**Hand-over after site visit: robotic stone-cutting cell**

The buyer is an integrator who fits out kitchen-worktop factories, each one different. He wants one standard cell that turns granite slabs into finished worktop pieces with nobody handling stone inside the fence. He expects to take 12 a year.

**Work**
- Slabs are up to 2.7 × 1.8 m and 20 mm thick, brought in by overhead crane.
- Straight cuts, mitres to 45°, and sink and hob openings with inside corners down to 10 mm radius.
- Finished pieces are up to 2.2 × 0.65 m. Cut edges true within 1 mm.
- Cutting must go on while finished pieces are being taken away. The next slab must be in place within 60 s of the last cut.
- Two shifts, in water and abrasive stone slurry.

**Robot**
- Rated load at the tool flange is 210 kg, tool included.
- He has tools of his own, so the flange must follow ISO 9409-1-125-6-M10.

**Site**
- Everything, with all its movement and open doors, stays within 15.5 × 12 m.
- The cell weighs at most 14 t dry.
- Supply is 400 V three-phase, 55 kW for the cell itself, with air at 6 bar. Services arrive in floor ducts.
- The integrator builds the perimeter fence. Control cabinets and any pumps stand outside it, and pumps have their own supply.
- Safety distances follow ISO 13857.

**Our side**
We are a machine builder with a steel fabrication shop, and we buy castings in. Our laser takes sheets up to 3 × 1.5 m. At this volume there is no money for press tools or moulds.

The designer's answer:

**What the stone asks for**

Granite weighs 54 kg/m² at 20 mm. A full slab is 262 kg and the largest piece 77 kg. With a gripper estimated at 100 kg, the 210 kg rating leaves 110 kg for stone. The governing cases are the arm at full stretch, the blade at 45°, and a table exchange with a full slab aboard.

**1. Two cutting machines**

A saw is quick on straight cuts but cannot finish an opening. A 500 mm blade 5 mm through the stone overcuts each corner by 59 mm on the top face (half-chords 109 and 50 mm). Cutting everything by waterjet would make the long straight cuts slow. So a five-axis bridge saw divides the slab, and an abrasive waterjet cuts the openings.

**2. Tables that pass over each other**

The saw table's centre is 7.1 m from the arm, so the stone must travel. One shuttling table would leave the saw idle while the arm empties it. A passing bay would take another 6 m² of aisle. Instead, both table tops are pallets on three driven roller tables. Four columns lift the 3.0 m pallet off the middle table by 246 mm, and the 3.5 m pallet runs underneath.

- Lowest point of the lifted pallet to the stone passing below: 77 mm.
- Lift: 4 × 4 kN against about 6.4 kN for pallet and slab.
- Drive: 56 Nm on a 58 mm wheel radius gives 965 N at 0.6 m/s.
- Time: 13.7 m of successive runs take 23 s and two 250 mm strokes at 25 mm/s take 20 s, 43 s in all before ramps.

An index pin then holds the pallet under the saw. While the saw cuts, the crane sets the next slab on the emptied pallet beside the arm, which stands clear.

**3. Saw head and bridge**

Travel is 3,500 × 2,300 × 875 mm. The bridge is a 400 × 500 × 8 box. Under about 9 kN of carriage and head it sags 0.17 mm over 4.66 m; a 250 × 250 × 8 box would sag 1.2 mm.

| Axis | Needs | Has |
|---|---|---|
| Y | about 240 N from a blade worn to 400 mm (48 Nm / 0.2 m), plus acceleration | 2 × 1,400 N, one servo at each end |
| X | the same | 1,400 N |
| Z | about 5.4 kN of ram and head | 7.9 kN from a 40 mm lead screw |
| C | 240 N × 0.37 m = 89 Nm | 600 Nm |
| A | about 130 Nm of spindle overhang | 600 Nm |

At 45° the blade cover clears the rim's lowest point by 41 mm with a blade worn to 400 mm; the cut needs 25. Four vacuum pads swing down beside the blade to lift sawn pieces aside.

With the doors folded, only the low sill crosses the front opening, so crane ropes can also reach the saw's pallet.

**4. Waterjet**

The nozzle covers 3,000 × 2,290 mm. Its bridge uses the saw's X rails, X beds, rack and servos, which saves variants. About 450 mm of water and loose 10 mm wear plates stop the jet.

Water at 4,000 bar comes through two 1,500 mm stainless tubes and five swivels, so no tube bends as the axes move. The links span 3,136 mm between joints, and the farthest nozzle position needs 3,065.

**5. Arm**

The wrist reaches 350 + 1,150 + 1,200 = 2,700 mm. That covers the centre of a largest piece in the layout table's far row, 2.6 m away.

| Axis | Needs | Rated |
|---|---|---|
| A1 | about 2,700 kg m² to accelerate | 4,200 Nm, 10,500 peak: 3.9 rad/s² |
| A2 | about 9.7 kNm at full stretch, load hanging | 5,400 Nm plus counterbalance |
| A3 | up to about 4.4 kNm | 4,900 Nm |
| A4, A5 | 770 Nm with the largest piece held upright | 870 Nm |
| A6 | about 86 kg m² to turn | 600 Nm: 7 rad/s² |

A2 fails without help. A hydropneumatic cylinder takes off 6.6 kNm at 85° forward, where 3.1 remain. The worst lean is near 50°, where it takes about 3.9 of 8.3 kNm, leaving 4.4; a load tilted outward adds up to 0.9, for 5.3, which is a thin margin. These figures count 400 kg of link, forearm and wrist, as estimated, so A2 isn't yet shown to hold a tilted load. The masses must be worked out before release, and the cylinder's gas charge raised if they come out higher.

All six joints use cycloidal reducers, whose paired main bearings also carry the joint. The wrist motors sit behind A3 and drive through three nested shafts, which keeps their weight off the wrist.

Base and carousel are ductile iron. The castings beyond A2 are A356, to save moving mass. Twelve M16 screws hold the link arm to the A2 reducer by friction: 12 × 140 kN × 0.15 × 0.12 m = 30 kNm, twice the peak. Bare screw heads would press about 660 MPa into the aluminium; 40 mm hardened washers bring that to 140.

**6. Gripper**

Six zones of six 110 mm cups hang on a 2.5 m aluminium beam. Each zone drops 50 mm by itself, so unused cups stay clear of neighbouring pieces. A cup holds 570 N at 0.6 bar. The largest piece covers about 20 cups, 11 kN against 760 N of weight. One hollow rail, shut at both ends, is a 13-litre vacuum reservoir.

**7. Slurry, cables and hoses**

Pleated covers shield the X and Y rails of both gantries, and a stainless shroud encloses the waterjet's vertical axis. The saw's vertical rails and screw have no cover. Four energy chains of 170 mm radius feed the gantries. The arm's wires rise through the hollow A1 reducer, loose enough to take 185° of twist over 450 mm. A board in the junction box on the base reads six resolvers and sends them out on one bus.

**Making, at twelve a year**

- *Frames, gantries, tables, guards:* S235 sections sawn, plates laser-cut, then welded and painted. Decks and tub floor are split to fit 3 × 1.5 m sheets.
- *Guide beds:* flat bars welded on, stress-relieved, then ground in line. 0.4 mm is allowed for grinding.
- *Folded covers:* inside radius twice the sheet thickness, so standard brake tools serve.
- *Arm castings:* sand-cast with 2° draft on most walls, 1.1° on end faces, and about 4 mm of stock on machined faces. No dies are needed.
- *Flange, trunnion, pins, cross shafts:* C45, turned; the shafts also get milled keyseats.
- *Gripper:* 6063 profiles and 6061 plates, sawn, milled and welded.
- *Roller wheels:* turned acetal. *Mats:* cut EPDM.
- *Bought:* reducers, motors, rails, racks, ball screws, spindle, cutting head, lifting columns, cups, pump, chains.

**Assembly and service**

1. Level the arm's floor frame with jack screws, then anchor and grout it.
2. Set the roller tables, then the pallets, before the saw closes round them.
3. Raise the saw walls and guards. Fit rails, bridge, carriage, slide and head.
4. Build the waterjet and screw its floor beam to its legs.
5. Assemble and wire the arm with its gripper aside. Lower it as one unit onto the pedestal plate and fix it with eight M24 bolts.

The blade cover comes off with three screws. Wear plates, grates and their bearers lift out. A hatch in the ram reaches the swivel's plugs.

**Check against the brief**

- *Nobody handling stone inside the fence:* met for slabs and pieces from the slab's set-down on, if the crane's grab releases by itself, which the buyer has yet to confirm. Offcuts narrower than a 110 mm cup can't be gripped, so a way to clear them has to be found. The integrator adds the rack that the arm fills.
- *Slab 2.7 × 1.8 m:* met; the smaller pallet is 3.0 × 2.0 m.
- *45° mitres:* met, also with a worn blade.
- *Openings, 10 mm corners, 2.2 × 0.65 m pieces:* met; the mixing tube's bore is 1 mm, and the grates cover 2.58 × 2.46 m.
- *Edges within 1 mm:* to be tested.
- *Cutting during unloading:* met. *60 s exchange:* 43 s plus ramps and indexing; to be timed.
- *Two shifts in slurry:* missed, as the saw's open vertical rails and screw are the weak spot; the rest is to be tested. These rails and the screw must get pleated covers and a shroud like the waterjet's, and as the raised yoke would strike that, the head must keep to the lower 475 mm of its 875 mm travel, where it is free to turn and still lifts a new blade 400 mm above the stone. Room for the lower folds has to be worked out, and none may be taken from the bottom of the travel, where a blade worn to 400 mm reaches only 5 mm under the stone. The model doesn't have these covers yet, and the cell must not be released without them.
- *210 kg:* met with the load hanging flat. Held upright it asks about 950 Nm of A5, so full loads may tilt only to about 65°. The buyer must be asked whether his tools need more; if so, A4 and A5 need motors of 10 Nm at standstill instead of 9.
- *Tool flange:* met for bolt circle, threads, dowel, 80 mm recess and 160 mm outside. A rim of 184 mm would be 24 mm too wide for tools that centre on the outside, and the buyer brings his own. A6's mastering hole in the rim is only 6 mm deep, to stay clear of the tool screw behind it.
- *15.5 × 12 m:* met, about 13.7 × 11.7 m with arm and water tubes at their furthest, and the doors swinging out before they fold.
- *14 t dry:* met by estimate, about 12.2 t with the full pallet changer and stones. The tub adds 3.5 t of water.
- *55 kW:* nameplates for arm, gantries and spindle total 54.4 kW, and the rollers run only while the saw stands. To be measured with losses. The 0.6 kW left over won't cover those if everything runs full at once, so the controller must cap the total draw at 55 kW, which may slow the arm.
- *6 bar air, floor ducts:* the gripper's pump and all air cylinders take 6 bar. The leads to the arm's junction box and the gantries' terminal boxes aren't in the model yet, and must be drawn.
- *Cabinets and pumps outside:* met for the control cabinet and the high-pressure pump, which stand apart. The only pumps inside are air ejectors, and the two cabinets beside the waterjet are for valves and abrasive feed, not controls.
- *ISO 13857:* missed by the cell on its own. The saw doors end at 1,570 mm and nothing fences the waterjet or the arm, so the integrator's fence must keep people away while any of them runs. Its gates need locks, which our controller releases only when saw, waterjet, arm and pallets all stand still.
- *Twelve a year:* met without press tools or moulds; the castings need patterns and core boxes.

Trade-offs I accept:

- At top speed the arm motors give about two fifths of rated torque, so heavy loads at long reach move slowly.
- Small pieces in the far corners must be gripped by an end zone.
- The wrist belts bear 680 N and see 650 at 25 Nm, so the drives must cap the motors' 27 Nm peak at 25.
- At the bottom of Z a new blade would reach 55 mm below the stone, into the pallet. The controller must limit depth by the measured blade; the probe is drawn, but the limit is still to be programmed.
- Pallet lugs pass the raised columns with 5 mm to spare; the wheel flanges guide the pallet within 1 mm. The other 4 mm must take the errors of welding and setting, which are still to be added up.

design.py (build123d, millimetres) builds the pieces and their assembly, and ends with product, the parts list, where each made piece names the folder of its shop programs. Its other words: bodies: what moves as one, the first standing still; joins: how the copies of a body hold; joints: a tree, each at 0 in the pose drawn; loops: pins that close a linkage; couples: gears, screws, belts and cables; followers: pushed along until they touch; order: each copy with the way it comes from, and how far; show: about six seconds of the product at work; stands: false if it is held, hung or bolted down; mounted: what a wall, door or bench holds; slings: cloth or cord fast to two bodies; yearly: how many are made in a year; spec: the ratings, loads, sizes and flows of such a product; drives: what moves each axis; tools: tool points with their payload; harnesses: wires and cables with their ends, holds and runs, cut to length. Part 1 of 7:

FILE: design.py
"""Stone cutting cell: six-axis arm with a vacuum beam, bridge saw, waterjet, roller table and layout table."""

import functools
import math
from bisect import bisect
from collections import defaultdict
from contextlib import contextmanager
from itertools import accumulate
from types import SimpleNamespace as Sizes

from build123d import *


XP, XN, YP, YN, ZP, ZN = (1, 0, 0), (-1, 0, 0), (0, 1, 0), (0, -1, 0), (0, 0, 1), (0, 0, -1)
CENTRE = [(0, 0)]
PITCH = {3: 0.5, 4: 0.7, 5: 0.8, 6: 1, 8: 1.25, 10: 1.5, 12: 1.75, 16: 2, 20: 2.5, 24: 3}  # ISO 261
CLEAR = {3: 3.4, 4: 4.5, 5: 5.5, 6: 6.6, 8: 9, 10: 11, 12: 13.5, 16: 17.5, 20: 22, 24: 26}  # ISO 273
HEAD = {3: 5.5, 4: 7, 5: 8.5, 6: 10, 8: 13, 10: 16, 12: 18, 16: 24, 20: 30}  # ISO 4762
STOCK, DRAFT, LEAD_IN, SLIP = 4, 2, 0.5, 0.05
TIGHT, SEATED = 0.01, 0.02  # a shaft's oversize (k6) under bearings and keyed hubs; a bearing seat's undersize (N7). Pressed gears go on with retaining compound
SLIDING = 0.02  # a journal's undersize (g6) under a floating bearing
EDGE_BREAK = 0.3  # cut and sawn metal edges are broken so far before welding and coating; it is drawn only on the sheets with the longest open edges
# DIN 6885: width, height over the shaft, depth in it, and length. At the wrist's peak torque the flanks of A4 and A5 bear 100 MPa at most.
SHORT_4, KEY_4, KEY_6, LOW_8, LOW_12 = (4, 1.5, 2.5, 14), (4, 1.5, 2.5, 18), (6, 2.5, 3.5, 18), (8, 2, 3, 18), (12, 3, 3, 22)
KEY_8, KEY_10, KEYS = (8, 3), (10, 3), {12: KEY_4, 20: KEY_6, 22: KEY_6, 25: LOW_8, 40: LOW_12}

# The foundry treats A356 to T6 before it is machined
IRON, CAST_ALU, ALU, PROFILE = "ductile iron", "aluminium A356", "aluminium 6061-T6", "aluminium 6063-T6"
STEEL, C45, STAINLESS, WEAR = "mild steel S235", "steel C45", "stainless steel 304", "wear steel 450 HB"
ORANGE, BLACK, WHITE, GREY = "#e8894a paint", "#1d1d1f paint", "#e2e3df paint", "#b9bcbf paint"
SKY, NAVY, RED, DARK = "#1c8fd6 paint", "#23509f paint", "#a83236 paint", "#3a3a3d paint"


def facing(way, x=0, y=0, z=0):
    """The plane through a point that looks that way."""
    return Plane((x, y, z), x_dir=YP if way[0] else XP, z_dir=way)


def level(z):
    return Plane.XY.offset(z)


def polar(radius, angle):
    return radius * math.cos(math.radians(angle)), radius * math.sin(math.radians(angle))


def circle_of(count, across):
    return [polar(across / 2, (k + 0.5) * 360 / count) for k in range(count)]


def corners(w, h, about=CENTRE):
    return [(x + i * w / 2, y + j * h / 2) for x, y in about for i in (-1, 1) for j in (-1, 1)]


def spaced(count, pitch, middle=0):
    return [middle + (k - (count - 1) / 2) * pitch for k in range(count)]


FOOT_Z, A2_X, A2_Z, LINK, FOREARM, DROP, HAND = 330, 350, 675, 1150, 1200, 41, 215
A1_TURN, A2_LEAN, A3_DIP = -88.5, 31, 39.5

# Cycloidal reducers and servo motors, whose rings of screws are (count, circle, thread)
RECESS, GAP = 4, 6
R1 = Sizes(name="hollow cycloidal reducer 540, 185:1, 4900 Nm", flange=540, spigot=470, carrier=420, length=140, thick=44, case=(16, 506, 16), screw=60, out=(0, 380, 16), crank=160, sun=210, bore=120, ratio=185)
R2 = Sizes(name="cycloidal reducer 395, 235:1, 7000 Nm", flange=395, spigot=330, carrier=290, length=140, thick=40, case=(16, 364, 16), screw=50, out=(12, 240, 16), crank=82, sun=56, bore=34, ratio=235)
R3 = Sizes(name="cycloidal reducer 325, 235:1, 4900 Nm", flange=325, spigot=270, carrier=236, length=112, thick=34, case=(16, 298, 12), screw=40, out=(12, 190, 16), crank=66, sun=46, bore=30, ratio=235)
R4 = Sizes(name="hollow cycloidal reducer 212, 129:1, 980 Nm", flange=212, spigot=164, carrier=136, length=66, thick=24, case=(12, 188, 8), screw=30, out=(16, 108, 8), crank=42, sun=42, bore=36, ratio=129)
R6 = Sizes(name="cycloidal reducer 168, 121:1, 600 Nm", flange=168, spigot=134, carrier=112, length=56, thick=22, case=(12, 151, 6), screw=25, out=(12, 96, 8), crank=32, sun=24, bore=16, ratio=121)
OIL_WAYS = {R2.name: [(-40, -70), (-40, 70)], R3.name: [(45, 0), (-25, -43)]}  # to fill and to drain, through the carrier
# Hard stops, 1 degree past each range: a pin in the reducer's case runs in a groove with a buffer at each end. Radius and angle of the pin
STOP_PINS = {R1.name: (250, 0), R2.name: (178, 270), R3.name: (140, 180)}
STOP_PIN, STOP_SEAT, STOP_GROOVE, STOP_DEPTH, SHOE_T, SHOE_ARC = 20, 22, 22, 18, 30, 8
A1_RANGE, A2_RANGE, A3_RANGE = (-185, 185), (-50, 85), (-120, 155)
# Mastering: at the zero of A1 and A5 a gauge pin drops through the link into the case; at that of the others, two holes in the rims take a two-pin gauge
ZERO_D, A1_ZERO, A5_ZERO = 6, (0, -250), (84, 0)
A1_SCREWS = [polar(R1.out[1] / 2, a) for a in (30, 42, 54, 126, 138, 150, 245, 258, 271, 284, 297)]
BIG = Sizes(name="AC servo motor 192, 400 V 18 A, 27 Nm at standstill, 80 Nm peak, 5 kW at 3000 rpm, up to 4800 rpm, with 24 V brake and resolver", flange=192, pilot=180, circle=215, screw=12, plate=14, shaft=32, key=KEY_10, reach=58, length=250, power=23)
SMALL = Sizes(name="AC servo motor 126, 400 V 7 A, 9 Nm at standstill, 27 Nm peak, 2.3 kW at 3000 rpm, up to 4800 rpm, with 24 V brake, resolver and long shaft 24 x 70", flange=126, pilot=110, circle=130, screw=8, plate=10, shaft=24, key=KEY_8, reach=70, length=240, power=17)
BEARINGS = {3205: (25, 52, 20.6), 6001: (12, 28, 8), 6005: (25, 47, 12), 6008: (40, 68, 15), 6010: (50, 80, 16)}

# Base and its drum, from the foot
BASE_D, RING_Z, FOOT_CIRCLE, FOOT_SEAT, A1_FACE = 850, 70, 770, 44, 385
BASE_TOP = A1_FACE - GAP - R1.thick
DRUM_D, DRUM_TOP, DRUM_SHEET, DRUM_GAP, DRUM_POSTS = 660, 376, 2, 42, circle_of(4, 610)
PORT_Z, PORT_D = 151, 124  # cable way into the base

# Carousel, in the frame of A1; the link arm lies against LINK_Y
LINK_Y, SEAT_D, SEAT_TOP, BARREL_R, A2_MOTOR_Y = -173, 540, 425, 205, 64
A2_CASE_Y = LINK_Y - RECESS + GAP + R2.thick
TAIL, TAIL_R = (-400, 630), 56
TAIL_Y, TAIL_BACK, TAIL_CLAMP = -232, 56, (-268, 470)
CLAMPING_HOLES = corners(236, 452)  # for the mill's table
OIL_PLUGS = [polar(150, a) for a in (0, 90, 180, 270)]
BALANCER_Y, LEVER, EYE_W, EYE_D, ACCUMULATOR_Y, MANIFOLD = -260, 255, 40, 76, 106, 260
GALLERY_Y, OIL_PORT = 51, 417  # the oil leaves at the gland, 9 mm past the piston's furthest place
PIN_D, PIN_SHANK, PIN_SEAT, TAIL_STEP, LUG_BACK = 40, 50, 43, 180, 15
EYE_BEARING = Sizes(outside=62, ball=53, outer=22, inner=28, shoulder=45)  # ISO 12240-1 series E, size 40

# Link arm: x from A2 to A3, y to the rear, z outward
LINK_H, LINK_PARTING, LINK_FLOOR = 167, 50, 34
LINK_HUBS = [(0, 215, 150, R2), (LINK, 160, 118, R3)]  # place, radius, pocket radius, reducer
LINK_ROWS = [(0, -196, 196, 12, 146, 4), (200, -186, 186, 9, 154, 4), (450, -154, 154, 8, 162, 4), (750, -130, 130, 8, 160, 4), (1000, -134, 134, 9, 152, 4), (LINK, -142, 142, 12, 146, 4)]
LINK_ROOM = [(90, -162, 162, 40, 130, 4), (270, -158, 158, 34, 134, 3.5), (450, -132, 132, 30, 140, 3.5), (750, -108, 108, 30, 138, 3.5), (950, -108, 108, 34, 132, 3.5), (1090, -114, 114, 40, 130, 4)]
# A hub screw's 140 kN put 140 MPa on the casting under its washer; twelve hold 24 kNm at A3 and 30 kNm at A2 by friction
HUB_WASHER = (17, 40, 6)
LINK_PLUGS = [(x + u, v) for x, _, _, r in LINK_HUBS for u, v in OIL_WAYS[r.name]]  # over the reducers' oil ways; they also take the fixture's screws
LUG_TOP, LINK_CLAMPS, POCKET_CLAMPS = LINK_Y - TAIL_Y, (260, 740), (60, LINK - 40)

# Arm housing: x forward from A3, y up, z toward the link arm
ARM_REAR, ARM_FRONT, COLLAR_D, A3_MOTOR_Z = -235, 400, 245, -100
A3_CASE_Z = RECESS - LINK_Y - GAP - R3.thick
ARM_ROWS = [(ARM_REAR - 10, -261, 179, -95, 95, 6), (-150, -256, 176, -95, 98, 5), (0, -218, 158, -94, 104, 3.6), (150, -180, 122, -100, 108, 2.7), (320, -155, 73, -114, 114, 2)]
GEAR_ROOM = [(ARM_REAR - 60, -240, 158, -77, 77, 3), (-165, -238, 156, -76, 76, 3)]
ARM_ROOM = [(-140, -234, 154, -76, 78, 4), (0, -198, 138, -76, 84, 3), (150, -162, 104, -80, 86, 2.5), (310, -131, 49, -90, 90, 2)]
PLATE_T, MOTOR_PITCH, SPACER, PLATE_SCREWS = 20, 130, SMALL.reach + 25, corners(350, 146)
# Toothed belts 16 AT5 bear 680 N on their teeth; a wrist motor's 25 Nm put 520 N on the rear belts, and 650 N on the wrist's
REAR_TEETH, WRIST_TEETH, BELT_W, BELT_T, PULLEY_HUB, HUB_SCREW, STUB_D = 60, 48, 16, 2, 18, 15, 22
MOTOR_PLAY, PLATE_DOWELS = 1, [(-95, 85), (95, -85)]  # the motors of A4 and A5 shift so far both ways to tension their belts
DOWEL_PLAY = 1  # a dowel's room both ways along its slot
TUBE_FLANGE, TUBE_REAR_D, TUBE_FRONT_D, TUBE_SPIGOT, TUBE_SCREWS = 30, 186, 216, 176, circle_of(12, 218)
A4_FACE, A4_BEARING_X = 886, -165
TUBE_END = A4_FACE - GAP - R4.thick
ARM_CLAMPS, ARM_CLAMP_TURN, ARM_PAD_Y, PLATE_CLAMP = [(200, 0), (268, 0)], 15, 118, -159
GUARD_PATH = [(-236, 96), (-275, 96), (-370, 185), (-570, 185), (-640, 125), (-640, 10), (-600, -30)]
GUARD_Z, GUARD_T = (-185, 165), 4

# Wrist, from its centre
FORK_REAR, FORK_FLOOR, CROTCH, GEAR_ROOM_D, APEX = A4_FACE - RECESS - FOREARM, -296, -158, 135, -217
FORK_IN, FORK_POCKET, FORK_OUT, BELT_Y = 108, 125, 136, 137
FORK_ROWS = [(FORK_REAR + 14, -104, 104, -104, 104, 2), (-270, -116, 116, -102, 102, 2.3), (-220, -130, 130, -96, 96, 3), (-160, -133, 133, -86, 86, 3.6), (-90, -132, 132, -70, 70, 4)]
COVER_ROWS = [(-275, -56, 56, -30, 17, 3.5), (-170, -68, 68, -30, 30, 3), (-30, -98, 98, -30, 43, 2.6), (50, -100, 100, -30, 36, 2.6), (100, -100, 100, -30, 16, 2.6)]
COVER_SCREWS = [polar(80, a) for a in (-100, -35, 35, 100)] + [(-150, -59), (-150, 59)]
HAND_D, HAND_HALF, SNOUT_D, FLANGE_D, FLANGE_T = 244, 105, 168, 160, 20
HAND_FLOAT = 0.5  # end room of the trunnion's bearing
A6_FACE = HAND - FLANGE_T + RECESS
TOOL_SCREWS, TOOL_DOWEL, TOOL_RECESS = circle_of(6, 125), [(62.5, 0)], 80  # ISO 9409-1-125-6-M10
MITRE_5 = Sizes(module=3, teeth=28, face=12, end=38, back=58, hub=40, bore=25, key=LOW_8, key_at=49)
MITRE_6 = Sizes(module=2, teeth=20, face=8, end=17, back=34, hub=24, bore=12, key=SHORT_4, key_at=26)
FORK_CLAMP, HAND_CLAMP = facing(ZN, -275, 0, -100), facing(YP, 144, 78)  # seats of the tool lead's clamp and of its swivel's arm
IDLER_AT, IDLER_D, IDLER_THROW, TRUNNION_SCREWS = (-90, 28), 40, 5, [polar(54, a) for a in (0, 90, 180, 270)]  # the screws stand clear of the belt
INPUT_PILOT, INPUT_END = 4, 6  # the A5 input's bearing stands so far into the carrier, and centres it on the fork; its gear ends so far in
INPUT_BEARING = FORK_IN - INPUT_PILOT - 0.3
CROSS_IN, CROSS_OUT, RETAINER_D, RETAINER_SCREWS = 72, 117, 70, circle_of(3, 58)  # a cross shaft's bearings lie between these
# The mitre gears dip in gear oil CLP 150: 0.5 l in the fork and 0.8 l in the hand. Each room has two plugs, and a lip seal on every shaft that leaves it
SHAFT_SEAL, HAND_SEAL, INNER_SEAL, STUB_SEAL = (25, 40, 5), (45, 72, 8), (12, 16, 3), (16, 22, 3)  # shaft, seat and width
FORK_PLUGS, HAND_PLUGS = ([facing(way, x, 0, z * way[2]) for way in (ZP, ZN)] for x, z in ((APEX - 15, 93), (0, HAND_D / 2 - 3)))
# The three shafts in the forearm, with their ends and keys from A3
SHAFT_4 = Sizes(d=40, bore=30, ends=(-210, 806), keys=(-183, 781))
SHAFT_5 = Sizes(d=25, bore=15, ends=(-250, FOREARM + APEX - MITRE_5.end), keys=(-223, FOREARM + APEX - MITRE_5.key_at))
SHAFT_6 = Sizes(d=12, bore=0, ends=(-278, FOREARM + APEX - MITRE_6.end), keys=(-267, FOREARM + APEX - MITRE_6.key_at))
HARD_6 = (SHAFT_5.ends[0] - 4, SHAFT_5.ends[1] + 3)  # the A6 shaft is hard under both needle bearings and the seal, which lie in the A5 shaft's ends

# Junction box on the base, and the resolver board in it
BOX_W, BOX_H, BOX_L, BOX_WALL, BOX_Z, PANEL_SCREWS = 240, 300, 200, 6, 224, corners(212, 272)
BOX_X = -DRUM_D / 2 * math.cos(math.radians(DRUM_GAP / 2))
PANEL_X = BOX_X - BOX_L - 6
BOARD_W, BOARD_H, BOARD_T, BOARD_UP, BOARD_HOLES = 180, 80, 1.6, 72, [(x, y) for x in spaced(3, 84) for y in spaced(2, 68)]
BOARD_PLUGS = [(x, -20) for x in spaced(6, 26)] + [(-38, 30)]
BOX_EARTH = Plane((BOX_X - 85, BOX_WALL - BOX_W / 2, BOX_Z - 125), x_dir=ZP, z_dir=YP)
POWER_AT, DATA_AT, MEDIA_AT = (0, -60), (66, -60), (-66, -60)

HOSE_D, CLAMP_H, CABLE_H, EARTH_H = 47, (42, 106), 22, 10

# Floor frame of the arm
FRAME_H, FRAME_W, FRAME_L, FRAME_Y, FRAME_X, FRAME_SLOPE, TIE_Y = 300, 150, 1940, 370, 400, 12, 1130
LUG_L, LUG_W, LUG_T, ANCHOR_AT, JACK_AT, FRAME_LUGS = 150, 110, 20, 55, 115, (-850, -220, 220, 850)  # each of the arm's anchors takes 10 kN in an emergency stop

# Gripper, from the tool flange
GRIP_L, GRIP_W, GRIP_RAIL, GRIP_RAIL_H, ADAPTER_H, GRIP_PLATE = 2480, 480, 60, 120, 55, 20
GRIP_TOP, ZONES, GRIP_SCREWS = -ADAPTER_H - GRIP_PLATE, spaced(6, 430), [(x, y) for x in spaced(4, 120) for y in spaced(2, GRIP_W - 2 * GRIP_RAIL - 30)]
CUP_X, CUP_Y, CARRIER_TOP, CARRIER_T, YOKE_SCREWS, LIFT_SCREWS, LIFT = 107, 278, -236, 15, [(-22, -40), (22, 40)], [(-50, 0), (50, 0)], 50
GRIP_CLAMP, BOSS_H, PUMP_X, PUMP_SCREWS, TORQUE_ARM = (135, 135), 12, 400, [(-95, 0), (95, 0)], (95, 108)
# The pump draws on the reservoir through a straight way of 26 bore, at 63 m/s
PUMP_Z, PUMP_Y, MAIN_D, MAIN_BORE, MAIN_UP, SPIGOT_L = GRIP_TOP - GRIP_RAIL_H / 2 - 10, (-70, 130), 32, 26, 30, 40

# Tables and roller table
# Both table tops are pallets that run on three driven roller tables. To change places, the shorter one is lifted off the middle table, and the other passes under it.
TABLE_Y, TABLE_Z, TABLE_W, MAT_T, DECK_T = -2010, 580, 2000, 10, 3
LAYOUT_X, LAYOUT_L, SAW_TABLE_X, SAW_TABLE_L = -55, 3000, 6770, 3500
TUBE, RAIL_H, EDGE_H, POST, POST_H, PAD_T = 60, 120, 80, 140, 420, 10
ROLLER_X, ROLLER_Y, ROLLER_Z, ROLLER_SPAN, ROLLER_PITCH, WHEEL_D, WHEEL_W = 3020, -2198, 434, 1344, 723, 116, 100
ROLLERS, CROSS_TUBES, ROLLER_RAIL_Z, ARM_Z = spaced(5, ROLLER_PITCH), spaced(4, ROLLER_PITCH), ROLLER_Z - 23, 390
WHEEL_IN, WHEEL_FLANGE, RUNNER = ROLLER_SPAN / 2 - WHEEL_W - 16, (136, 14), (2980, 80, 15)  # the wheels' flanges guide the runners
RUNNER_Y, WHEEL_TURN = WHEEL_IN + WHEEL_FLANGE[1] + 1 + RUNNER[1] / 2, -360 / (math.pi * WHEEL_D)  # degrees of a drive for 1 mm toward the saw
SPROCKET_D, SPROCKET_ROWS, DRIVE_Y, DRIVE_Z = 74, (505, 525), 570, 250  # 20 teeth for chain ISO 606 08B-1
LIFTERS, LIFTER_Y, HOIST, PAW_T, PAW_GAP = {-1: (2340, 4130), 1: (2010, 3750)}, TABLE_W / 2 + 45, 250, 20, 4
COLUMN_SCREWS, PAW_SCREWS, INDEX_SCREWS, WAITING_X, DOG_Y = corners(108, 108), corners(36, 36), [(-35, -75), (35, -75)], 3230, -1300
TO_MIDDLE, TO_SAW = (round((x - LAYOUT_X) * WHEEL_TURN) for x in (WAITING_X, SAW_TABLE_X))
STONE_T, PALLET_LUGS = 20, (-770, 515, 980)

# Gantries: each from the middle of its bridge, on the beds of its side beams, with the carriage toward -y
# u runs outward from a Y rail; cover: bottom, top, depth and ends of the X bellows; blocks: the spread of the Z blocks
# chain: its bend, its fixed end, and its moving end from the carriage; feed: the chain along a side beam
# z: at the bottom, a blade worn to 400 still reaches 5 under the stone, and the nozzle stands 3 over the grate
SAW = Sizes(name="Saw", at=(6710, -500, 1520), turn=0, gauge=2330, side=(300, 500, 12), u=75, ends=(-3250, 530), depth=400, low=330, high=830, cover=(350, 950, 100, 2250), foot=155, top=1545,
            carriage=-740, x=1750, y=(-2100, 200), z=875, slide=1290, blocks=400, loop=1000, motor=1400, rail=1390, chain=(-1225, 150, 100),
            feed=Sizes(side=1, out=545, z=-50, bend=-1280, fixed=-950))
JET = Sizes(name="Jet", at=(-60, 3310, 790), turn=180, gauge=1940, side=(260, 180, 8), u=45, ends=(-420, 2560), depth=300, low=180, high=580, cover=(200, 640, 130, 2105), foot=130, top=1045,
            carriage=-1140, x=1500, y=(-50, 2240), z=217, slide=515, blocks=150, loop=780, motor=620, rail=545, chain=(-2080, -410, -150),
            feed=Sizes(side=-1, out=260, z=-376, bend=-100, fixed=1350))
RAIL_W, RAIL_TOP, GUIDE_H, BLOCK_SCREWS = 28, 26, 42, corners(52, 72)  # size 30 profile rail, ISO 12090-1
RACK, RACK_U, PINION_D, SERVO_SCREWS, SERVO_PILOT = 30, 135, 80, corners(88, 88), 90
# Beds are flat bars, set straight on their beam and welded. The weldment is stress-relieved, and then they are ground in line and drilled
Y_BED, X_BED, RACK_BAR, GROUND = (180, 15), (50, 15), (30, 20), 0.4
BED_T, BED_U = Y_BED[1] - GROUND, RACK_U + (RACK - Y_BED[0]) / 2
PLATE, SHELF, TRUCK_IN, TRUCK_OUT, TRUCK_L, APRON_T, CHEEK_L, TRUCK_BLOCKS = 25, 20, -125, 165, 400, 6, 460, spaced(2, 300)
TRUCK_SCREWS, PINION_AT = corners(72, 52, [(0, y) for y in TRUCK_BLOCKS]), TRUCK_OUT + SHELF - RACK_U - RACK / 2 + 1
BUFFER_L, SMALL_BUFFER_L, OVERTRAVEL, STOP_U, SLIDE_STOP_H = 40, 20, 5, 65, 38  # end stops
WAY_U, WAY_TOP, SHELF_REACH = (-74, 194), 120, 113 - BED_T + GROUND
# A fold of a way cover opens to 1.6 times the depth of its pleats, and shuts to 1.8 mm with its stiffener: the short Y covers stack to 70
Y_PLEAT, X_PLEAT, Z_PLEAT, CLOTH, FOLD_OPEN = 40, 22, 22, 0.4, 1.6
# A rack drive's servo slides so far both ways on its slotted flange; an eccentric stop sets it to 0.05 mm of backlash, and backs it up
MESH_PLAY, SERVO_W, ECCENTRIC_D, ECCENTRIC_THROW = 2.5, 110, 32, 3
ECCENTRIC_AT = (SERVO_W + ECCENTRIC_D) / 2
CARRIAGE_W, X_BLOCKS, Z_RAILS, SHELF_SCREWS = 480, spaced(2, 340), spaced(2, 400), spaced(4, 100)
SCREW_X, SCREW_Y, NUT_SCREWS = 315, 60, [(0, -33), (0, 33)]
X_LENGTH = 2 * SAW.x + CARRIAGE_W  # both bridges take the same beds, rails and rack
FRONT_X = SCREW_X + 60
CHAIN_R, CHAIN_W, CHAIN_H, TRAY_L, DRIVER_Y, CHAIN_SCREWS = 170, 90, 40, 1900, 110, [(0, -30), (0, 30)]
X_MOTOR_Y, CLAMP_PITCH, BOX_Y, DRIVER_Z, DRIVER_SCREWS = 75, 210, 700, 2 * CHAIN_R + CHAIN_H + 14, [(0, -50), (0, 50)]

# Saw: walls, guard and head
LEG_W, SILL_Z, GUARD_Y, GUARD_LOW, GUARD_HIGH, DOOR_W, DOORS, WINDOW = 280, 240, -3915, 80, 1570, 1000, spaced(4, 1005, 6815), (520, 700)
RAM_W, RAM_D, RAM_LOW, RAM_HIGH, TILT_Z, BLADE_D, BLADE_Y = 300, 400, 560, 1660, 130, 500, 370
ACTUATOR_SCREWS, OUTPUT_SCREWS, SPINDLE_SCREWS, GUARD_SCREWS, PAD_STUDS = circle_of(4, 196), circle_of(4, 100), corners(240, 240), [(-66, 66), (66, 66)], corners(260, 260)
MAST_Z, YOKE_X, PAD_Z, BEACON_AT, RAM_WAY = (480, 1510), (-300, 155), 120, (1740, 150), (-100, 1560)
YOKE_T, YOKE_SUNK, YOKE_END, WEB_Y, WEB_T = 50, 20, 440, 100, 15  # two webs box the tilt actuator in between the drive side and the top
YOKE_H = RAM_LOW - SHELF - 35 - YOKE_T - TILT_Z
YOKE_HOLES = corners(620, 120, [(70, 0)])  # for the mill's table
YOKE_CLAMP, YOKE_WAY = (-130, 0), (-143, 280)  # for the cables
PAD_PLATE = (380, 390, 15)
PAD_PIVOT, PAD_ARM_Y, PAD_ARM_SCREWS, SWING_SCREWS = (-170, -110), 188, circle_of(6, 50), corners(94, 94)  # the pads swing down to 40 mm below the blade
PAD_STOP = polar(math.hypot(54, 20.1), 45 + math.degrees(math.atan2(20.1, 54)))
EJECTOR_UP, EJECTOR_SCREWS, HANGER_WAY = 100, [(-49, 0), (49, 0)], 330
NOZZLE_AT, SPRAY_AT, SPRAY_D, SPRAY_FEED, SPRAY_HOLES = (-250, 60), (-190, 130), 33.7, 1900, spaced(12, 300)  # water
GUSSET_PITCH, WING_W, DOOR_GAP, RAIL_L, EYE_X, PROBE_AT = 230, 420, 5, 430, 9100, (8555, -690)
GUSSET_TOP, GUSSET_TOE, GUSSET_T, FOOT_COVER_L = (12, 560), (170, 30), 15, 380
FOOT_COVER_SCREWS, MAST_Y, MAST_TABS, TAB_REACH, RAM_LUG_Y = spaced(2, 300, FOOT_COVER_L / 2), -70, (520, 780), 22, 130
PROBE_H = TABLE_Z - 10  # the probe ends 5 under the deepest cut
WALL_CAP_T, GUARD_OFF = 30, SAW.at[1] + SAW.ends[0] - GUARD_Y
DOOR_TUBE, DOOR_LOW, HINGE_Z, LOCK_X, LOCK_SCREWS = 40, 185, (330, 1450), 380, [(-45, 0), (45, 0)]
HATCH_Z, HATCH_D, HATCH_SCREWS, BUSH_D = 800, 90, circle_of(4, 120), 60
RAM_PORT, COVER_LUGS, COVER_R = (90, 1505), (25, 90, 155), BLADE_D / 2 + 28
WINDOW_Z, GUARD_RAIL_Z, PENDANT_X, PENDANT_SCREWS = 1000, 1470, 4420, [(-75, 0), (75, 0)]

# Waterjet: tub and decks
TUB_X, TUB_Y, TUB_Z, TUB_SHEET = (-1600, 1490), (1400, 3880), (270, 746), 4  # the nozzle covers x -1560 to 1440, and y 1547 to 3837
STRIP_W, GRATES, FENCE_X, FENCE_Y = (TUB_X[1] - TUB_X[0]) / 3, spaced(3, 860, -300), -510, 1540
SLAT, SLAT_TOP, WEAR_T, WEAR_Y, OVERFLOW = (15, 150), TUB_Z[1] - 46, 10, (1510, 3872), (150, 735)
DECK_W, SIDE_DECK_W, DECK_HALF = 520, 320, JET.gauge + JET.u - JET.side[0] / 2
BRACE, DECK_BEAMS = (80, 120, 4), (980, 1230)  # under the front deck and along the rear wall
# The shroud of the vertical axis: its top, where its two lips stand, how far its sides reach out, and the heights of their screws
SHROUD_T, SHROUD_TOP, SHROUD_LIP, SHROUD_REACH = 2, 690, 205, 125
SHROUD_SCREWS = spaced(2, 400, (JET.foot + SHROUD_TOP) / 2)
# The cutting water comes by a scissor of two stainless tubes and five swivels, which follows X, Y and Z without bending a tube. It is fitted on site with the pump
HP_D, HP_BORE, HP_TUBE, HP_NIPPLE, HP_PORT, HP_UP, HP_SCREWS = 14.3, 4.8, 1500, 70, 34, 28, [(-10, -12), (-10, 12)]
HP_POST, HP_ARM, HEAD_INLET = (JET.at[0], 4260, 650), (75, 145), 80
HP_REACH = HEAD_INLET + HP_NIPPLE + HP_PORT
HOPPER_X, HOPPER_SCREWS = 112, [(0, -118), (0, 118)]
JET_LEG_H, FLOOR_BEAM_Z, LEG_SCREWS = JET.at[2] - BED_T - JET.side[1], 190, [(u, v) for u in spaced(2, 90) for v in spaced(3, 60)]
SPLICE_SCREWS = [(x + u, v) for x in spaced(2, 2 * (JET.gauge + JET.u)) for u, v in LEG_SCREWS]
JET_LEGS, FITTINGS, PANEL_PITCH = (1250, 3560), spaced(3, 1125, 70), 1040
PANELS, PANEL_PORTS, PANEL_PORT_Z, PANEL_PORT_D = spaced(3, PANEL_PITCH, 220), spaced(2, 2240), 410, 40
PANEL_T, HOOD_T, HOOD_X, DRIVE_HOOD_W = 5, 4, -410, DRUM_TOP - RING_Z
JET_SCREWS, HOOD_SCREWS, HOOD_POSTS, DRAIN_AT = [(-48, 0), (48, 0)], [(x, 0) for x in spaced(4, 180, 60)], corners(340, 130, [(12, 395)]), (300, -1180)

# ---------------------------------------------------------------- parts list and features

PIECES, FEATURES = {}, []


def listed(name, entry):
    """Enters a piece in the parts list. Its function keeps the table of its holes, seats and sections."""
    def wrap(build):
        @functools.cache
        def piece():
            FEATURES.clear()
            part = build()
            piece.features = list(FEATURES)
            threads = [{"male": f.kind == "stud", "d": f.d, "pitch": PITCH[f.d], "from": list(f.at), "to": list(f.at - f.out * f.depth)} for f in FEATURES if f.kind in ("tap", "stud")]
            if threads:
                entry["threads"] = threads
            if entry.get("grams") == 0:
                entry["grams"] = round(part.volume * 0.00785)
            return part
        PIECES[name] = piece.entry = entry
        piece.title = name
        return piece
    return wrap


def made(name, material, finish):
    return listed(name, {"folder": name.lower().replace(" ", "_"), "material": material, "finish": finish})


def bought(name, sold_as, finish="steel", grams=0, material="steel", **more):
    """Without grams, it weighs what solid steel does."""
    return listed(name, {"bought": sold_as, "material": material, "finish": finish, "grams": grams, **more})


def outline(points, radius=0):
    """A closed outline; a third number rounds that corner, radius all the others."""
    with BuildSketch(mode=Mode.PRIVATE) as sketch:
        area = sum(a[0] * b[1] - b[0] * a[1] for a, b in zip(points, [*points[1:], points[0]]))
        Polygon(*[p[:2] for p in points[::1 if area > 0 else -1]], align=None)
        for p in points:
            if r := (p[2] if len(p) > 2 else radius):
                fillet(sketch.vertices().sort_by_distance((*p[:2], 0))[0], r)
    return sketch.sketch


def oblong(x0, x1, y0, y1, radius=0):
    return outline([(x0, y0), (x1, y0), (x1, y1), (x0, y1)], radius)


def centred(w, h, radius=0):
    return oblong(-w / 2, w / 2, -h / 2, h / 2, radius)


def egg(x0, r0, x1, r1):
    """Two circles on the x axis and their tangents."""
    lean = 90 + math.degrees(math.asin((r1 - r0) / (x1 - x0)))
    (a, b), (c, d) = polar(r0, lean), polar(r1, lean)
    return Face(Wire([Edge.make_three_point_arc((x0 + a, b), (x0 - r0, 0), (x0 + a, -b)), Edge.make_line((x0 + a, -b), (x1 + c, -d)),
                      Edge.make_three_point_arc((x1 + c, -d), (x1 + r1, 0), (x1 + c, d)), Edge.make_line((x1 + c, d), (x0 + a, b))]))


def prism(sketch, height, plane=Plane.XY, mode=Mode.ADD):
    extrude(plane * sketch, height, dir=plane.z_dir, mode=mode)


def drafted(sketch, above, below, plane=Plane.XY):
    """A boss with draft both ways from the parting plane."""
    for amount in (above, -below):
        if amount:
            extrude(plane * sketch, amount, taper=DRAFT)


def gable(plane, width):
    """Gives an end face its draft: it falls to both sides from a ridge along the plane's x, which lies in the parting."""
    fall = width / 2 * math.tan(math.radians(1.1))
    prism(outline([(0, 0), (width / 2, -fall), (width / 2, 60), (-width / 2, 60), (-width / 2, -fall)]), 1000, Plane(plane.origin - plane.x_dir * 500, x_dir=plane.y_dir, z_dir=plane.x_dir), Mode.SUBTRACT)


def block(x0, x1, y0, y1, z0, z1, mode=Mode.ADD):
    with Locations(((x0 + x1) / 2, (y0 + y1) / 2, (z0 + z1) / 2)):
        Box(abs(x1 - x0), abs(y1 - y0), abs(z1 - z0), mode=mode)


def disc(d, z0, z1, points=CENTRE, plane=Plane.XY, mode=Mode.ADD):
    with Locations(*[plane.location * Pos(x, y, (z0 + z1) / 2) for x, y in points]):
        Cylinder(d / 2, abs(z1 - z0), mode=mode)


def hollow(d, z0, z1, points=CENTRE, plane=Plane.XY):
    disc(d, z0, z1, points, plane, Mode.SUBTRACT)


def revolved(profile, plane=Plane.XY, mode=Mode.ADD):
    """Revolves (radius, height) points about the plane's normal."""
    FEATURES.append(Sizes(kind="profile", points=profile))
    revolve(plane * (Plane.XZ * outline(profile)), Axis(plane.origin, plane.z_dir), mode=mode)


def stepped(steps, z=0, inside=False):
    """The side of a shaft or bore from (diameter, length) steps, with a lead-in at each end and on each shoulder."""
    points, way = [], 1 if inside else -1
    for k, (d, length) in enumerate(steps):
        r = d / 2
        first, last = (not 0 <= n < len(steps) or (steps[n][0] - d) * way > 2 * LEAD_IN for n in (k - 1, k + 1))
        points += [(r + way * LEAD_IN, z), (r, z + LEAD_IN)] if first else [(r, z)]
        z += length
        points += [(r, z - LEAD_IN), (r + way * LEAD_IN, z)] if last else [(r, z)]
    return points


def turned(outside, bore=()):
    """A turned piece along z from 0."""
    length = sum(step[1] for step in outside)
    revolved(stepped(outside) + (stepped(bore, inside=True)[::-1] if bore else [(0, length), (0, 0)]))


def sink(kind, profile, plane, points, **sizes):
    tool = Solid.revolve(Face(Wire.make_polygon([(r, 0, z) for r, z in profile])), 360, Axis.Z)
    with Locations(*[plane.location * Pos(x, y) for x, y in points]):
        add(tool, mode=Mode.SUBTRACT)
    FEATURES.extend(Sizes(kind=kind, at=plane.from_local_coords((x, y, 0)), out=plane.z_dir, **sizes) for x, y in points)


def drilled(plane, points, d, depth, kind="drill"):
    """Through holes into the face that the plane lies on."""
    sink(kind, [(0, 0), (d / 2, 0), (d / 2, -depth), (0, -depth)], plane, points, d=d, depth=depth, blind=False)


def blind(plane, points, d, depth):
    """Holes that end in the drill's point."""
    sink("blind", [(0, 0), (d / 2, 0), (d / 2, -depth), (0, -depth - 0.3 * d)], plane, points, d=d, depth=depth)


def tapped_through(plane, points, d, depth):
    drilled(plane, points, d, depth, "tap")


def tapped(plane, points, d, depth):
    """Blind threads; the tap drill goes three pitches deeper."""
    core, end = round((d - PITCH[d]) / 2, 3), depth + 3 * PITCH[d]
    sink("tap", [(0, 0), (d / 2, 0), (d / 2, -depth), (core, -depth), (core, -end), (0, -end - 0.6 * core)], plane, points, d=d, depth=depth, blind=True)


def reamed(plane, points, d, depth):
    """Blind holes H7, whose drill goes deeper."""
    sink("ream", [(0, 0), (d / 2, 0), (d / 2, -depth - 1.5), (d / 2 - 0.1, -depth - 1.5), (d / 2 - 0.1, -depth - 2), (0, -depth - 2 - 0.3 * d)], plane, points, d=d, depth=depth, blind=True)


def bored(plane, d, depth, cored=0, points=CENTRE):
    """A flat-bottomed bore, over a cored hole if there is one."""
    sink("bore", [(0, 0), (d / 2, 0), (d / 2, -depth), (0, -depth)], plane, points, d=d, depth=depth, cored=cored, lead=False)


def seat(plane, d, depth, cored=0, points=CENTRE):
    """A bore that fits, with its lead-in."""
    sink("bore", [(0, 0), (d / 2 + LEAD_IN, 0), (d / 2, -LEAD_IN), (d / 2, -depth), (0, -depth)], plane, points, d=d, depth=depth, cored=cored, lead=True)


def counterbored(plane, points, d, depth, sunk):
    bored(plane, HEAD[d] + 2, sunk, points=points)
    drilled(plane.offset(-sunk), points, CLEAR[d], depth - sunk)


def faced(plane, d, cored=0, stock=3 * STOCK):
    """Takes the casting's stock off a round face."""
    hollow(d, 0, stock, plane=plane)
    FEATURES.append(Sizes(kind="face", at=plane.origin, out=plane.z_dir, d=d, depth=stock, cored=cored))


def spigot(plane, d, height, outside):
    """Cuts a face back round a pilot that stays standing."""
    sink("spigot", [(d / 2 - LEAD_IN, 0), (outside / 2, 0), (outside / 2, -height), (d / 2, -height), (d / 2, -LEAD_IN)], plane, CENTRE, d=d, depth=height, outside=outside)


def back_faced(plane, d, outside):
    """Takes the stock off the side of a flange that looks away from the plane's normal."""
    sink("back", [(d / 2, 0), (outside / 2, 0), (outside / 2, -12), (d / 2, -12)], plane, CENTRE, d=d, depth=12, outside=outside)


def pocket(plane, sketch, depth, kind="pocket"):
    """A milled pocket below the plane; a "flat" is open all round."""
    prism(sketch, -depth, plane, Mode.SUBTRACT)
    FEATURES.append(Sizes(kind=kind, at=plane.origin, out=plane.z_dir, face=(plane * sketch).faces()[0], depth=depth))


def lands(plane, areas):
    """Strips that bear guides. The weldment is stress-relieved and pressed straight; then they are ground in one setting, and drilled."""
    for area in areas:
        pocket(plane, area, GROUND, "land")


def break_edges(part):
    """Chamfers a sheet's outline and windows on both sides, where a hand meets them."""
    fold = next((f for f in FEATURES if f.kind == "fold"), None)
    FEATURES.append(Sizes(kind="break", blank=part.part))
    low, *_, high = part.faces().filter_by(Plane.XY).group_by(Axis.Z)
    edges = [edge for face in low + high for wire in face.wires() if len(wire.edges()) > 1 for edge in wire.edges()]
    if fold:
        ends = [edge for p in (fold.path[0], fold.path[-1]) for edge in part.edges().filter_by(Axis.Z).sort_by_distance((*p, 0))[:2]]
        edges = ends + [edge for edge in edges if not math.isclose(edge.length, fold.thick)]
    chamfer(edges, EDGE_BREAK)


def arc_slot(radius, start, end, width):
    with BuildSketch(mode=Mode.PRIVATE) as sketch:
        SlotArc(Edge.make_three_point_arc(*(polar(radius, a) for a in (start, (start + end) / 2, end))), width)
    return sketch.sketch


def stop_groove(plane, radius, start, end, depth=STOP_DEPTH):
    count = math.ceil((end - start) / 170)
    for k in range(count):
        pocket(plane, arc_slot(radius, *(start + (end - start) * n / count for n in (k, k + 1)), STOP_GROOVE), depth)


def pad_angles(r):
    """Where a hard stop's two buffers lie in the carousel or the link arm."""
    radius, pin = STOP_PINS[r.name]
    apart = math.degrees((STOP_PIN + STOP_GROOVE) / 2 / radius)
    if r is R1:  # past half a turn, the pin drags a shoe along
        drag = A1_RANGE[1] - 180 + SHOE_ARC + apart
        low, high = 180 - drag, 180 + drag
    else:
        low, high = (pin - 90 + a for a in A2_RANGE) if r is R2 else (pin - a for a in A3_RANGE[::-1])
    return low - 1 - apart, high + 1 + apart


def key_outline(key):
    with BuildSketch(mode=Mode.PRIVATE) as sketch:
        SlotOverall(key[3], key[0])
    return sketch.sketch


def key_place(d, z):
    """On the +x side of a shaft along z."""
    return Plane((d / 2 + TIGHT, 0, z), x_dir=ZP, z_dir=XP)


def keyseat(d, z, plane=Plane.XY, key=None):
    key = key or KEYS[d]
    pocket(Plane(plane.location * key_place(d, z).location), key_outline(key), key[2], "keyseat")


def keyway(d, z0, z1, key=None, plane=Plane.XY):
    width, height, *_ = key or KEYS[d]
    prism(oblong(0, d / 2 + height + 0.3, -width / 2, width / 2), z1 - z0, plane.offset(z0), Mode.SUBTRACT)


def keyed_bore(d, z0, z1, key=None, plane=Plane.XY):
    hollow(d, z0, z1, plane=plane)
    keyway(d, z0, z1, key, plane)


def stud(plane, d, length):
    """A male thread that goes into the plane."""
    disc(d, -length, 0, plane=plane)
    FEATURES.append(Sizes(kind="stud", at=plane.origin, out=plane.z_dir, d=d, depth=length))


def box_section(w, h, wall, length, slope=0):
    """Hollow section along x, about its middle: w along y, h along z. slope leans both ends in toward the top."""
    FEATURES.append(Sizes(kind="section", section={"type": "box", "w": w, "h": h, "wall": wall, "r": 2 * wall}, length=length, slope=slope))
    reach = length / 2 + h
    prism(centred(w, h, 2 * wall), 2 * reach, facing(XP, -reach))
    prism(centred(w - 2 * wall, h - 2 * wall, wall), 2 * reach, facing(XP, -reach), Mode.SUBTRACT)
    lean = h * math.tan(math.radians(slope))
    prism(outline([(-length / 2 - lean, -h), (length / 2 + lean, -h), (length / 2 - lean, h), (lean - length / 2, h)]), 2 * w, facing(YN, y=w), Mode.INTERSECT)


def round_section(d, wall, length):
    """Tube or bar along x, about its middle."""
    FEATURES.append(Sizes(kind="section", section={"type": "tube", "d": d, "wall": wall} if wall else {"type": "round", "d": d}, length=length, slope=0))
    disc(d, -length / 2, length / 2, plane=facing(XP))
    if wall:
        hollow(d - 2 * wall, -length, length, plane=facing(XP))


def flat_bar(w, h, length, ground=0):
    """Along x, about its middle; gives its top, off which so much is ground."""
    FEATURES.append(Sizes(kind="section", section={"type": "rect", "w": w, "h": h}, length=length, slope=0))
    block(-length / 2, length / 2, -w / 2, w / 2, -h / 2, h / 2 - ground)
    return level(h / 2 - ground)


def folded(path, thick, width):
    """Sheet along z, folded along a path of corners; the metal lies left of the path, and inside radii are twice its thickness."""
    FEATURES.append(Sizes(kind="fold", path=path, thick=thick, width=width, radius=2 * thick))
    points = [Vector(*p) for p in path]
    ways = [(b - a).normalized() for a, b in zip(points, points[1:])]
    near, far = [], []
    for p, a, b in zip(points, [ways[0], *ways], [*ways, ways[-1]]):
        q, turn = p + Vector(-a.Y - b.Y, a.X + b.X) * (thick / (1 + a.dot(b))), a.cross(b).Z
        near.append((p.X, p.Y, thick * (3 if turn > 0 else 2) * (abs(turn) > 1e-6)))
        far.append((q.X, q.Y, thick * (2 if turn > 0 else 3) * (abs(turn) > 1e-6)))
    prism(outline(near + far[::-1]), width)


def rolled(radius, thick, width, angle):
    """A strip rolled about z to that inside radius, from the x axis on."""
    FEATURES.append(Sizes(kind="roll", radius=radius, thick=thick, width=width, angle=angle))
    revolve(Plane.XZ * oblong(radius, radius + thick, 0, width), Axis.Z, angle)


def section(x, y0, y1, z0, z1, power, mid):
    """A link's outline across x: 2 is an ellipse, 6 nearly square. Both halves lean in from the parting at mid."""
    y, half, edges = (y0 + y1) / 2, (y1 - y0) / 2, []
    for high in (z1 - mid, z0 - mid):
        lean = math.tan(math.radians(DRAFT)) * abs(high)
        turns = [k * math.pi / 400 for k in range(401)]
        rise = [abs(math.sin(t)) ** (2 / power) if 0 < k < 400 else 0 for k, t in enumerate(turns)]
        fine = [(y + (half - lean * r) * math.copysign(abs(math.cos(t)) ** (2 / power), math.cos(t)), mid + high * r) for t, r in zip(turns, rise)]
        run = [0, *accumulate(math.dist(a, b) for a, b in zip(fine, fine[1:]))]
        spots = [(bisect(run, s := run[-1] * k / 12) - 1, s) for k in range(1, 12)]
        between = [[a + (b - a) * (s - run[i]) / (run[i + 1] - run[i]) for a, b in zip(fine[i], fine[i + 1])] for i, s in spots]
        ways = [Vector(0, -lean, way * high).normalized() * (run[-1] / 12) for way in (1, -1)]
        edges.append(Edge.make_spline([Vector(x, *p) for p in (fine[0], *between, fine[-1])], ways, parameters=list(range(13)), scale=False))
    return Wire(edges)


def lofted(rows, mid=0, count=14):
    """A smooth body along x through rows (x, y0, y1, z0, z1, power), which it never overshoots."""
    steps = [b[0] - a[0] for a, b in zip(rows, rows[1:])]
    rates = [[(v - u) / h for u, v in zip(a, b)] for a, b, h in zip(rows, rows[1:], steps)]
    slopes = [rates[0], *([2 * p * q / (p + q) if p * q > 0 else 0 for p, q in zip(a, b)] for a, b in zip(rates, rates[1:])), rates[-1]]
    wires = []
    for i in range(count):
        s, k = i * sum(steps) / (count - 1), 0
        while k < len(steps) - 1 and s > steps[k]:
            s, k = s - steps[k], k + 1
        t, h = s / steps[k], steps[k]
        row = [(1 + 2 * t) * (1 - t) ** 2 * a + t * (1 - t) ** 2 * h * p + t * t * (3 - 2 * t) * b + t * t * (t - 1) * h * q for a, b, p, q in zip(rows[k], rows[k + 1], slopes[k], slopes[k + 1])]
        wires.append(section(*row, mid))
    add(Solid.make_loft(wires))


# ---------------------------------------------------------------- standard parts

@functools.cache
def make_cap_screw(d, length):
    with BuildPart() as part:
        disc(d, -length, 0)
        disc(HEAD[d], 0, d)
        with BuildSketch(level(d)):
            RegularPolygon({3: 2.5, 4: 3, 5: 4, 6: 5, 8: 6, 10: 8, 12: 10, 16: 14, 20: 17}[d] / 2, 6, major_radius=False)
        extrude(amount=-0.55 * d, mode=Mode.SUBTRACT)
    return part.part


def make_ring(bore, outside, width):
    with BuildPart() as part:
        disc(outside, 0, width)
        hollow(bore, 0, width)
    return part.part


@functools.cache
def make_bearing_ring(number, outer):
    bore, outside, width = BEARINGS[number]
    race = bore + 0.32 * (outside - bore)
    with BuildPart() as part:
        disc(*((outside, 0.3, width - 0.3) if outer else (race, 0, width)))
        hollow(race + 0.2 if outer else bore, 0, width)
    return part.part


@listed("Foot bolt", {"bought": "ISO4017 M24x70"})
def make_foot_bolt():
    with BuildPart() as part:
        disc(24, -70, 0)
        with BuildSketch():
            RegularPolygon(18, 6, major_radius=False)
        extrude(amount=15)
    return part.part


def set_screw(d, length):
    with BuildPart() as part:
        disc(d, -length, 0)
        with BuildSketch():
            RegularPolygon(d / 4, 6, major_radius=False)
        extrude(amount=-d / 2, mode=Mode.SUBTRACT)
    return part.part


@listed("Set screw", {"bought": "ISO4026 M6x8"})
def make_set_screw():
    return set_screw(6, 8)


@listed("Wheel screw", {"bought": "ISO4026 M10x25"})
def make_wheel_screw():
    return set_screw(10, 25)


def parallel_key(key):
    with BuildPart() as part:
        prism(key_outline(key), key[2] + key[1], level(-key[2]))
    return part.part


@bought("Short key", "parallel key DIN 6885-1 A 4 x 4 x 14")
def make_short_key():
    return parallel_key(SHORT_4)


@bought("Small key", "parallel key DIN 6885-1 A 4 x 4 x 18")
def make_small_key():
    return parallel_key(KEY_4)


@bought("Square key", "parallel key DIN 6885-1 A 6 x 6 x 18")
def make_square_key():
    return parallel_key(KEY_6)


@bought("Low key", "parallel key DIN 6885-3 A 8 x 5 x 18")
def make_low_key():
    return parallel_key(LOW_8)


@bought("Wide key", "parallel key DIN 6885-3 A 12 x 6 x 22")
def make_wide_key():
    return parallel_key(LOW_12)


@listed("Dowel", {"bought": "ISO2338 10x24"})
def make_dowel():
    with BuildPart() as part:
        turned([(10, 24)])
    return part.part


def dowel_slot(at, toward):
    """Takes a dowel that only clocks a piece; it points at the pilot or dowel that locates it."""
    with BuildSketch(mode=Mode.PRIVATE) as sketch:
        with Locations(at):
            SlotCenterToCenter(2 * DOWEL_PLAY, 10 + SLIP, rotation=math.degrees(math.atan2(at[1] - toward[1], at[0] - toward[0])))
    return sketch.sketch


@bought("Stop pin", "hardened dowel pin ISO 8734 20 m6 x 40")
def make_stop_pin():
    with BuildPart() as part:
        turned([(STOP_PIN + 2 * TIGHT, STOP_SEAT + STOP_DEPTH)])
    return part.part


def stop_pad(thick):
    with BuildPart() as part:
        disc(STOP_GROOVE - 0.1, 0, thick)
    return part.part


@bought("Stop pad", "polyurethane buffer 22 x 17, 90 Shore A", "#c9a648 rubber", 8, "rubber")
def make_stop_pad():
    return stop_pad(17)


@bought("Thin stop pad", "polyurethane buffer 22 x 10, 90 Shore A", "#c9a648 rubber", 5, "rubber")
def make_thin_stop_pad():
    return stop_pad(10)


# ---------------------------------------------------------------- reducers: output face on z = 0, body below

def layers(r):
    """Heights of a reducer's back, spur stage, rear flange, and two discs."""
    return [round(-r.length * f) for f in (1, 0.88, 0.7, 0.53, 0.36)]


def crank_places(r, turn=0):
    return [polar(r.crank, a + turn) for a in (30, 150, 270)]


def race_d(r):
    return (r.carrier + r.spigot) / 2


def output_screws(r):
    return A1_SCREWS if r is R1 else circle_of(*r.out[:2])

def reducer_case(r):
    back, _, low, _, high = layers(r)
    pin = round(r.carrier / 36)
    with BuildPart() as part:
        revolved(stepped([(r.spigot - SLIP, r.length - GAP - r.thick), (r.flange, r.thick)], back) + [(race_d(r) / 2, -GAP), (race_d(r) / 2, high), (r.carrier / 2 + pin / 2, high), (r.carrier / 2 + pin / 2, low), (race_d(r) / 2, low), (race_d(r) / 2, back)])
        disc(pin, low + 1, high - 1, circle_of(40, r.carrier + pin + 0.4))  # ring pins
        if r in (R1, R3, R4):
            disc(r.spigot - 2, back - 3, back)  # cover of the spur stage
            hollow((r.sun if r is R4 else r.bore) + 0.1, back - 3, back)
        if r is R3:
            disc(60, back - 10, back - 3)
            hollow(47, back - 10, back - 3)  # for the input seal
        if r.name in STOP_PINS:
            hollow(STOP_PIN, -GAP - STOP_SEAT, -GAP, [polar(*STOP_PINS[r.name])])
        if r is R1:
            hollow(10, -GAP - 12, -GAP, [A1_ZERO])
        else:
            hollow(ZERO_D, r.flange / 2 - 10, r.flange / 2, plane=facing(XP if r in (R2, R3) else YP, z=-GAP - 12))
        if r is R4:
            hollow(ZERO_D, -GAP - 12, -GAP, [A5_ZERO])
        counterbored(level(-GAP), circle_of(*r.case[:2]), r.case[2], r.thick, r.case[2] + 1)
    return part.part


def reducer_carrier(r):
    _, spur, low, _, high = layers(r)
    with BuildPart() as part:
        revolved([(0, high), *stepped([(r.carrier - SLIP, -high)], high), (0, 0)])
        disc(round(r.crank / 2), low, high, crank_places(r, 60))  # posts
        disc(r.carrier - SLIP, spur, low)
        hollow(r.bore, spur, 0)
        hollow(round(r.crank / 4), spur, high + 4, crank_places(r))
        if r is R1:
            hollow(48, spur, 0, [(0, r.crank)])
        if r is R4:
            seat(Plane.XY, BEARINGS[3205][1] + SEATED, INPUT_PILOT)
        if r.name in OIL_WAYS:
            hollow(8, spur, 0, OIL_WAYS[r.name])
        tapped(Plane.XY, output_screws(r), r.out[2], 1.75 * r.out[2])
    return part.part


def reducer_disc(r):
    thick = round(0.17 * r.length) - 1.5
    with BuildPart() as part:
        disc(r.carrier - 1, 0, thick)
        hollow(round(r.carrier / 22), 0, thick, circle_of(39, r.carrier * 1.02))  # lobes
        hollow(r.bore + 4, 0, thick)
        hollow(round(r.crank / 2) + 4, 0, thick, crank_places(r, 60))
        hollow(round(r.crank / 2.5), 0, thick, crank_places(r))
        if r.name in OIL_WAYS:
            hollow(12, 0, thick, OIL_WAYS[r.name])
    return part.part


def reducer_crank(r):
    back, spur, low, _, high = layers(r)
    with BuildPart() as part:
        disc(2 * r.crank - r.sun - 1, back + 1, spur - 1)
        disc(round(r.crank / 4), spur - 1, high + 4)
        disc(round(r.crank / 2.5), low, high)
    return part.part


def reducer_bearing(r):
    return make_ring(r.carrier, race_d(r), round(0.16 * r.length))


def reducer_seal(r):
    return make_ring(r.carrier, race_d(r), min(12, -layers(r)[4] - GAP - round(0.16 * r.length)))


def reducer_input(r, motor_z):
    """The input gear of A2 or A3, whose motor's face lies at motor_z."""
    back, spur = layers(r)[:2]
    with BuildPart() as part:
        disc(r.bore - 0.1, motor_z + 8, -10)
        disc(r.sun, back + 1, spur - 0.1)
        disc(46, motor_z + 8, motor_z + BIG.reach + 6)
        keyed_bore(BIG.shaft + SLIP, motor_z + 8, motor_z + BIG.reach, BIG.key)
    return part.part


@bought("A1 reducer case", R1.name, BLACK)
def make_a1_reducer_case():
    return reducer_case(R1)


@bought("A1 reducer carrier", R1.name)
def make_a1_reducer_carrier():
    return reducer_carrier(R1)


@bought("A1 cycloid disc", R1.name)
def make_a1_cycloid_disc():
    return reducer_disc(R1)


@bought("A1 crank", R1.name)
def make_a1_crank():
    return reducer_crank(R1)


@bought("A1 main bearing", R1.name)
def make_a1_main_bearing():
    return reducer_bearing(R1)


@bought("A1 lip seal", R1.name, "black rubber", 350, "rubber NBR")
def make_a1_lip_seal():
    return reducer_seal(R1)


@bought("A2 reducer case", R2.name, ORANGE)
def make_a2_reducer_case():
    return reducer_case(R2)


@bought("A2 reducer carrier", R2.name)
def make_a2_reducer_carrier():
    return reducer_carrier(R2)


@bought("A2 cycloid disc", R2.name)
def make_a2_cycloid_disc():
    return reducer_disc(R2)


@bought("A2 crank", R2.name)
def make_a2_crank():
    return reducer_crank(R2)


@bought("A2 main bearing", R2.name)
def make_a2_main_bearing():
    return reducer_bearing(R2)


@bought("A2 lip seal", R2.name, "black rubber", 220, "rubber NBR")
def make_a2_lip_seal():
    return reducer_seal(R2)


@bought("A3 reducer case", R3.name, ORANGE)
def make_a3_reducer_case():
    return reducer_case(R3)


@bought("A3 reducer carrier", R3.name)
def make_a3_reducer_carrier():
    return reducer_carrier(R3)


@bought("A3 cycloid disc", R3.name)
def make_a3_cycloid_disc():
    return reducer_disc(R3)


@bought("A3 crank", R3.name)
def make_a3_crank():
    return reducer_crank(R3)


@bought("A3 main bearing", R3.name)
def make_a3_main_bearing():
    return reducer_bearing(R3)


@bought("A3 lip seal", R3.name, "black rubber", 160, "rubber NBR")
def make_a3_lip_seal():
    return reducer_seal(R3)


@bought("A3 input seal", R3.name, "black rubber", 15, "rubber NBR")
def make_a3_input_seal():
    return make_ring(R3.bore - 1.8, 47.3, 7)  # DIN 3760 A 30 x 47 x 7, at its free sizes


@bought("Wrist reducer case", R4.name, ORANGE)
def make_wrist_reducer_case():
    return reducer_case(R4)


@bought("Wrist reducer carrier", R4.name)
def make_wrist_reducer_carrier():
    return reducer_carrier(R4)


@bought("Wrist cycloid disc", R4.name)
def make_wrist_cycloid_disc():
    return reducer_disc(R4)


@bought("Wrist crank", R4.name)
def make_wrist_crank():
    return reducer_crank(R4)


@bought("Wrist main bearing", R4.name)
def make_wrist_main_bearing():
    return reducer_bearing(R4)


@bought("Wrist lip seal", R4.name, "black rubber", 40, "rubber NBR")
def make_wrist_lip_seal():
    return reducer_seal(R4)


@bought("A6 reducer case", R6.name, ORANGE)
def make_a6_reducer_case():
    return reducer_case(R6)


@bought("A6 reducer carrier", R6.name)
def make_a6_reducer_carrier():
    return reducer_carrier(R6)


@bought("A6 cycloid disc", R6.name)
def make_a6_cycloid_disc():
    return reducer_disc(R6)


@bought("A6 crank", R6.name)
def make_a6_crank():
    return reducer_crank(R6)


@bought("A6 main bearing", R6.name)
def make_a6_main_bearing():
    return reducer_bearing(R6)


@bought("A6 lip seal", R6.name, "black rubber", 25, "rubber NBR")
def make_a6_lip_seal():
    return reducer_seal(R6)


@bought("A1 centre gear", R1.name)
def make_a1_centre_gear():
    return make_ring(R1.bore, R1.sun, layers(R1)[1] - layers(R1)[0] - 1)


@bought("A1 cable tube", R1.name)
def make_a1_cable_tube():  # turns with the carousel, and keeps the cables off the centre gear
    return make_ring(R1.bore - 6, R1.bore - 0.1, R1.length + 3)


@bought("A1 input gear", R1.name)
def make_a1_input_gear():
    back, spur = layers(R1)[:2]
    top = SEAT_TOP - A1_FACE - 8
    with BuildPart() as part:
        disc(2 * R1.crank - R1.sun - 1, back + 1, spur - 0.1)
        disc(47.9, spur - 1, top)
        disc(52, 0.1, 3)  # collar, on which it hangs in the carrier
        keyed_bore(BIG.shaft + SLIP, top + 8 - BIG.reach, top, BIG.key)
    return part.part


@bought("A2 input gear", R2.name)
def make_a2_input_gear():
    return reducer_input(R2, LINK_Y - RECESS - A2_MOTOR_Y)


@bought("A3 input gear", R3.name)
def make_a3_input_gear():
    return reducer_input(R3, LINK_Y - RECESS + A3_MOTOR_Z)


@bought("A4 input gear", R4.name)
def make_a4_input_gear():
    back, spur = layers(R4)[:2]
    end = SHAFT_4.ends[1] - A4_FACE
    with BuildPart() as part:
        disc(R4.bore - 0.1, back, -4)
        disc(R4.sun, back - 4, spur - 0.1)
        disc(56, end - 40, back - 4)
        keyed_bore(SHAFT_4.d, end - 40, end)
        hollow(27, end, 0)
    return part.part


@bought("A5 input gear", R4.name)
def make_a5_input_gear():
    back, spur = layers(R4)[:2]
    with BuildPart() as part:
        disc(R4.sun, back + 1, spur - 0.1)
        disc(R4.bore - 0.1, back + 1, -INPUT_END)
        keyed_bore(20, -INPUT_END - 25, 0)
    return part.part


@bought("A5 reducer cap", R4.name)
def make_a5_reducer_cap():  # parts the reducer's grease from the hand's oil
    with BuildPart() as part:
        turned([(R4.sun + 6, 2), (R4.sun + 0.15, 3)])
    return part.part


@made("A5 pulley shaft", C45, "steel")
def make_a5_pulley_shaft():
    with BuildPart() as part:
        turned([(20 + TIGHT, 24), (25 + TIGHT, BELT_Y - 10 - FORK_IN + INPUT_END), (STUB_D + TIGHT, 20)])
        keyseat(20, 12)
        keyseat(STUB_D, BELT_Y - FORK_IN + INPUT_END + 24)
    return part.part
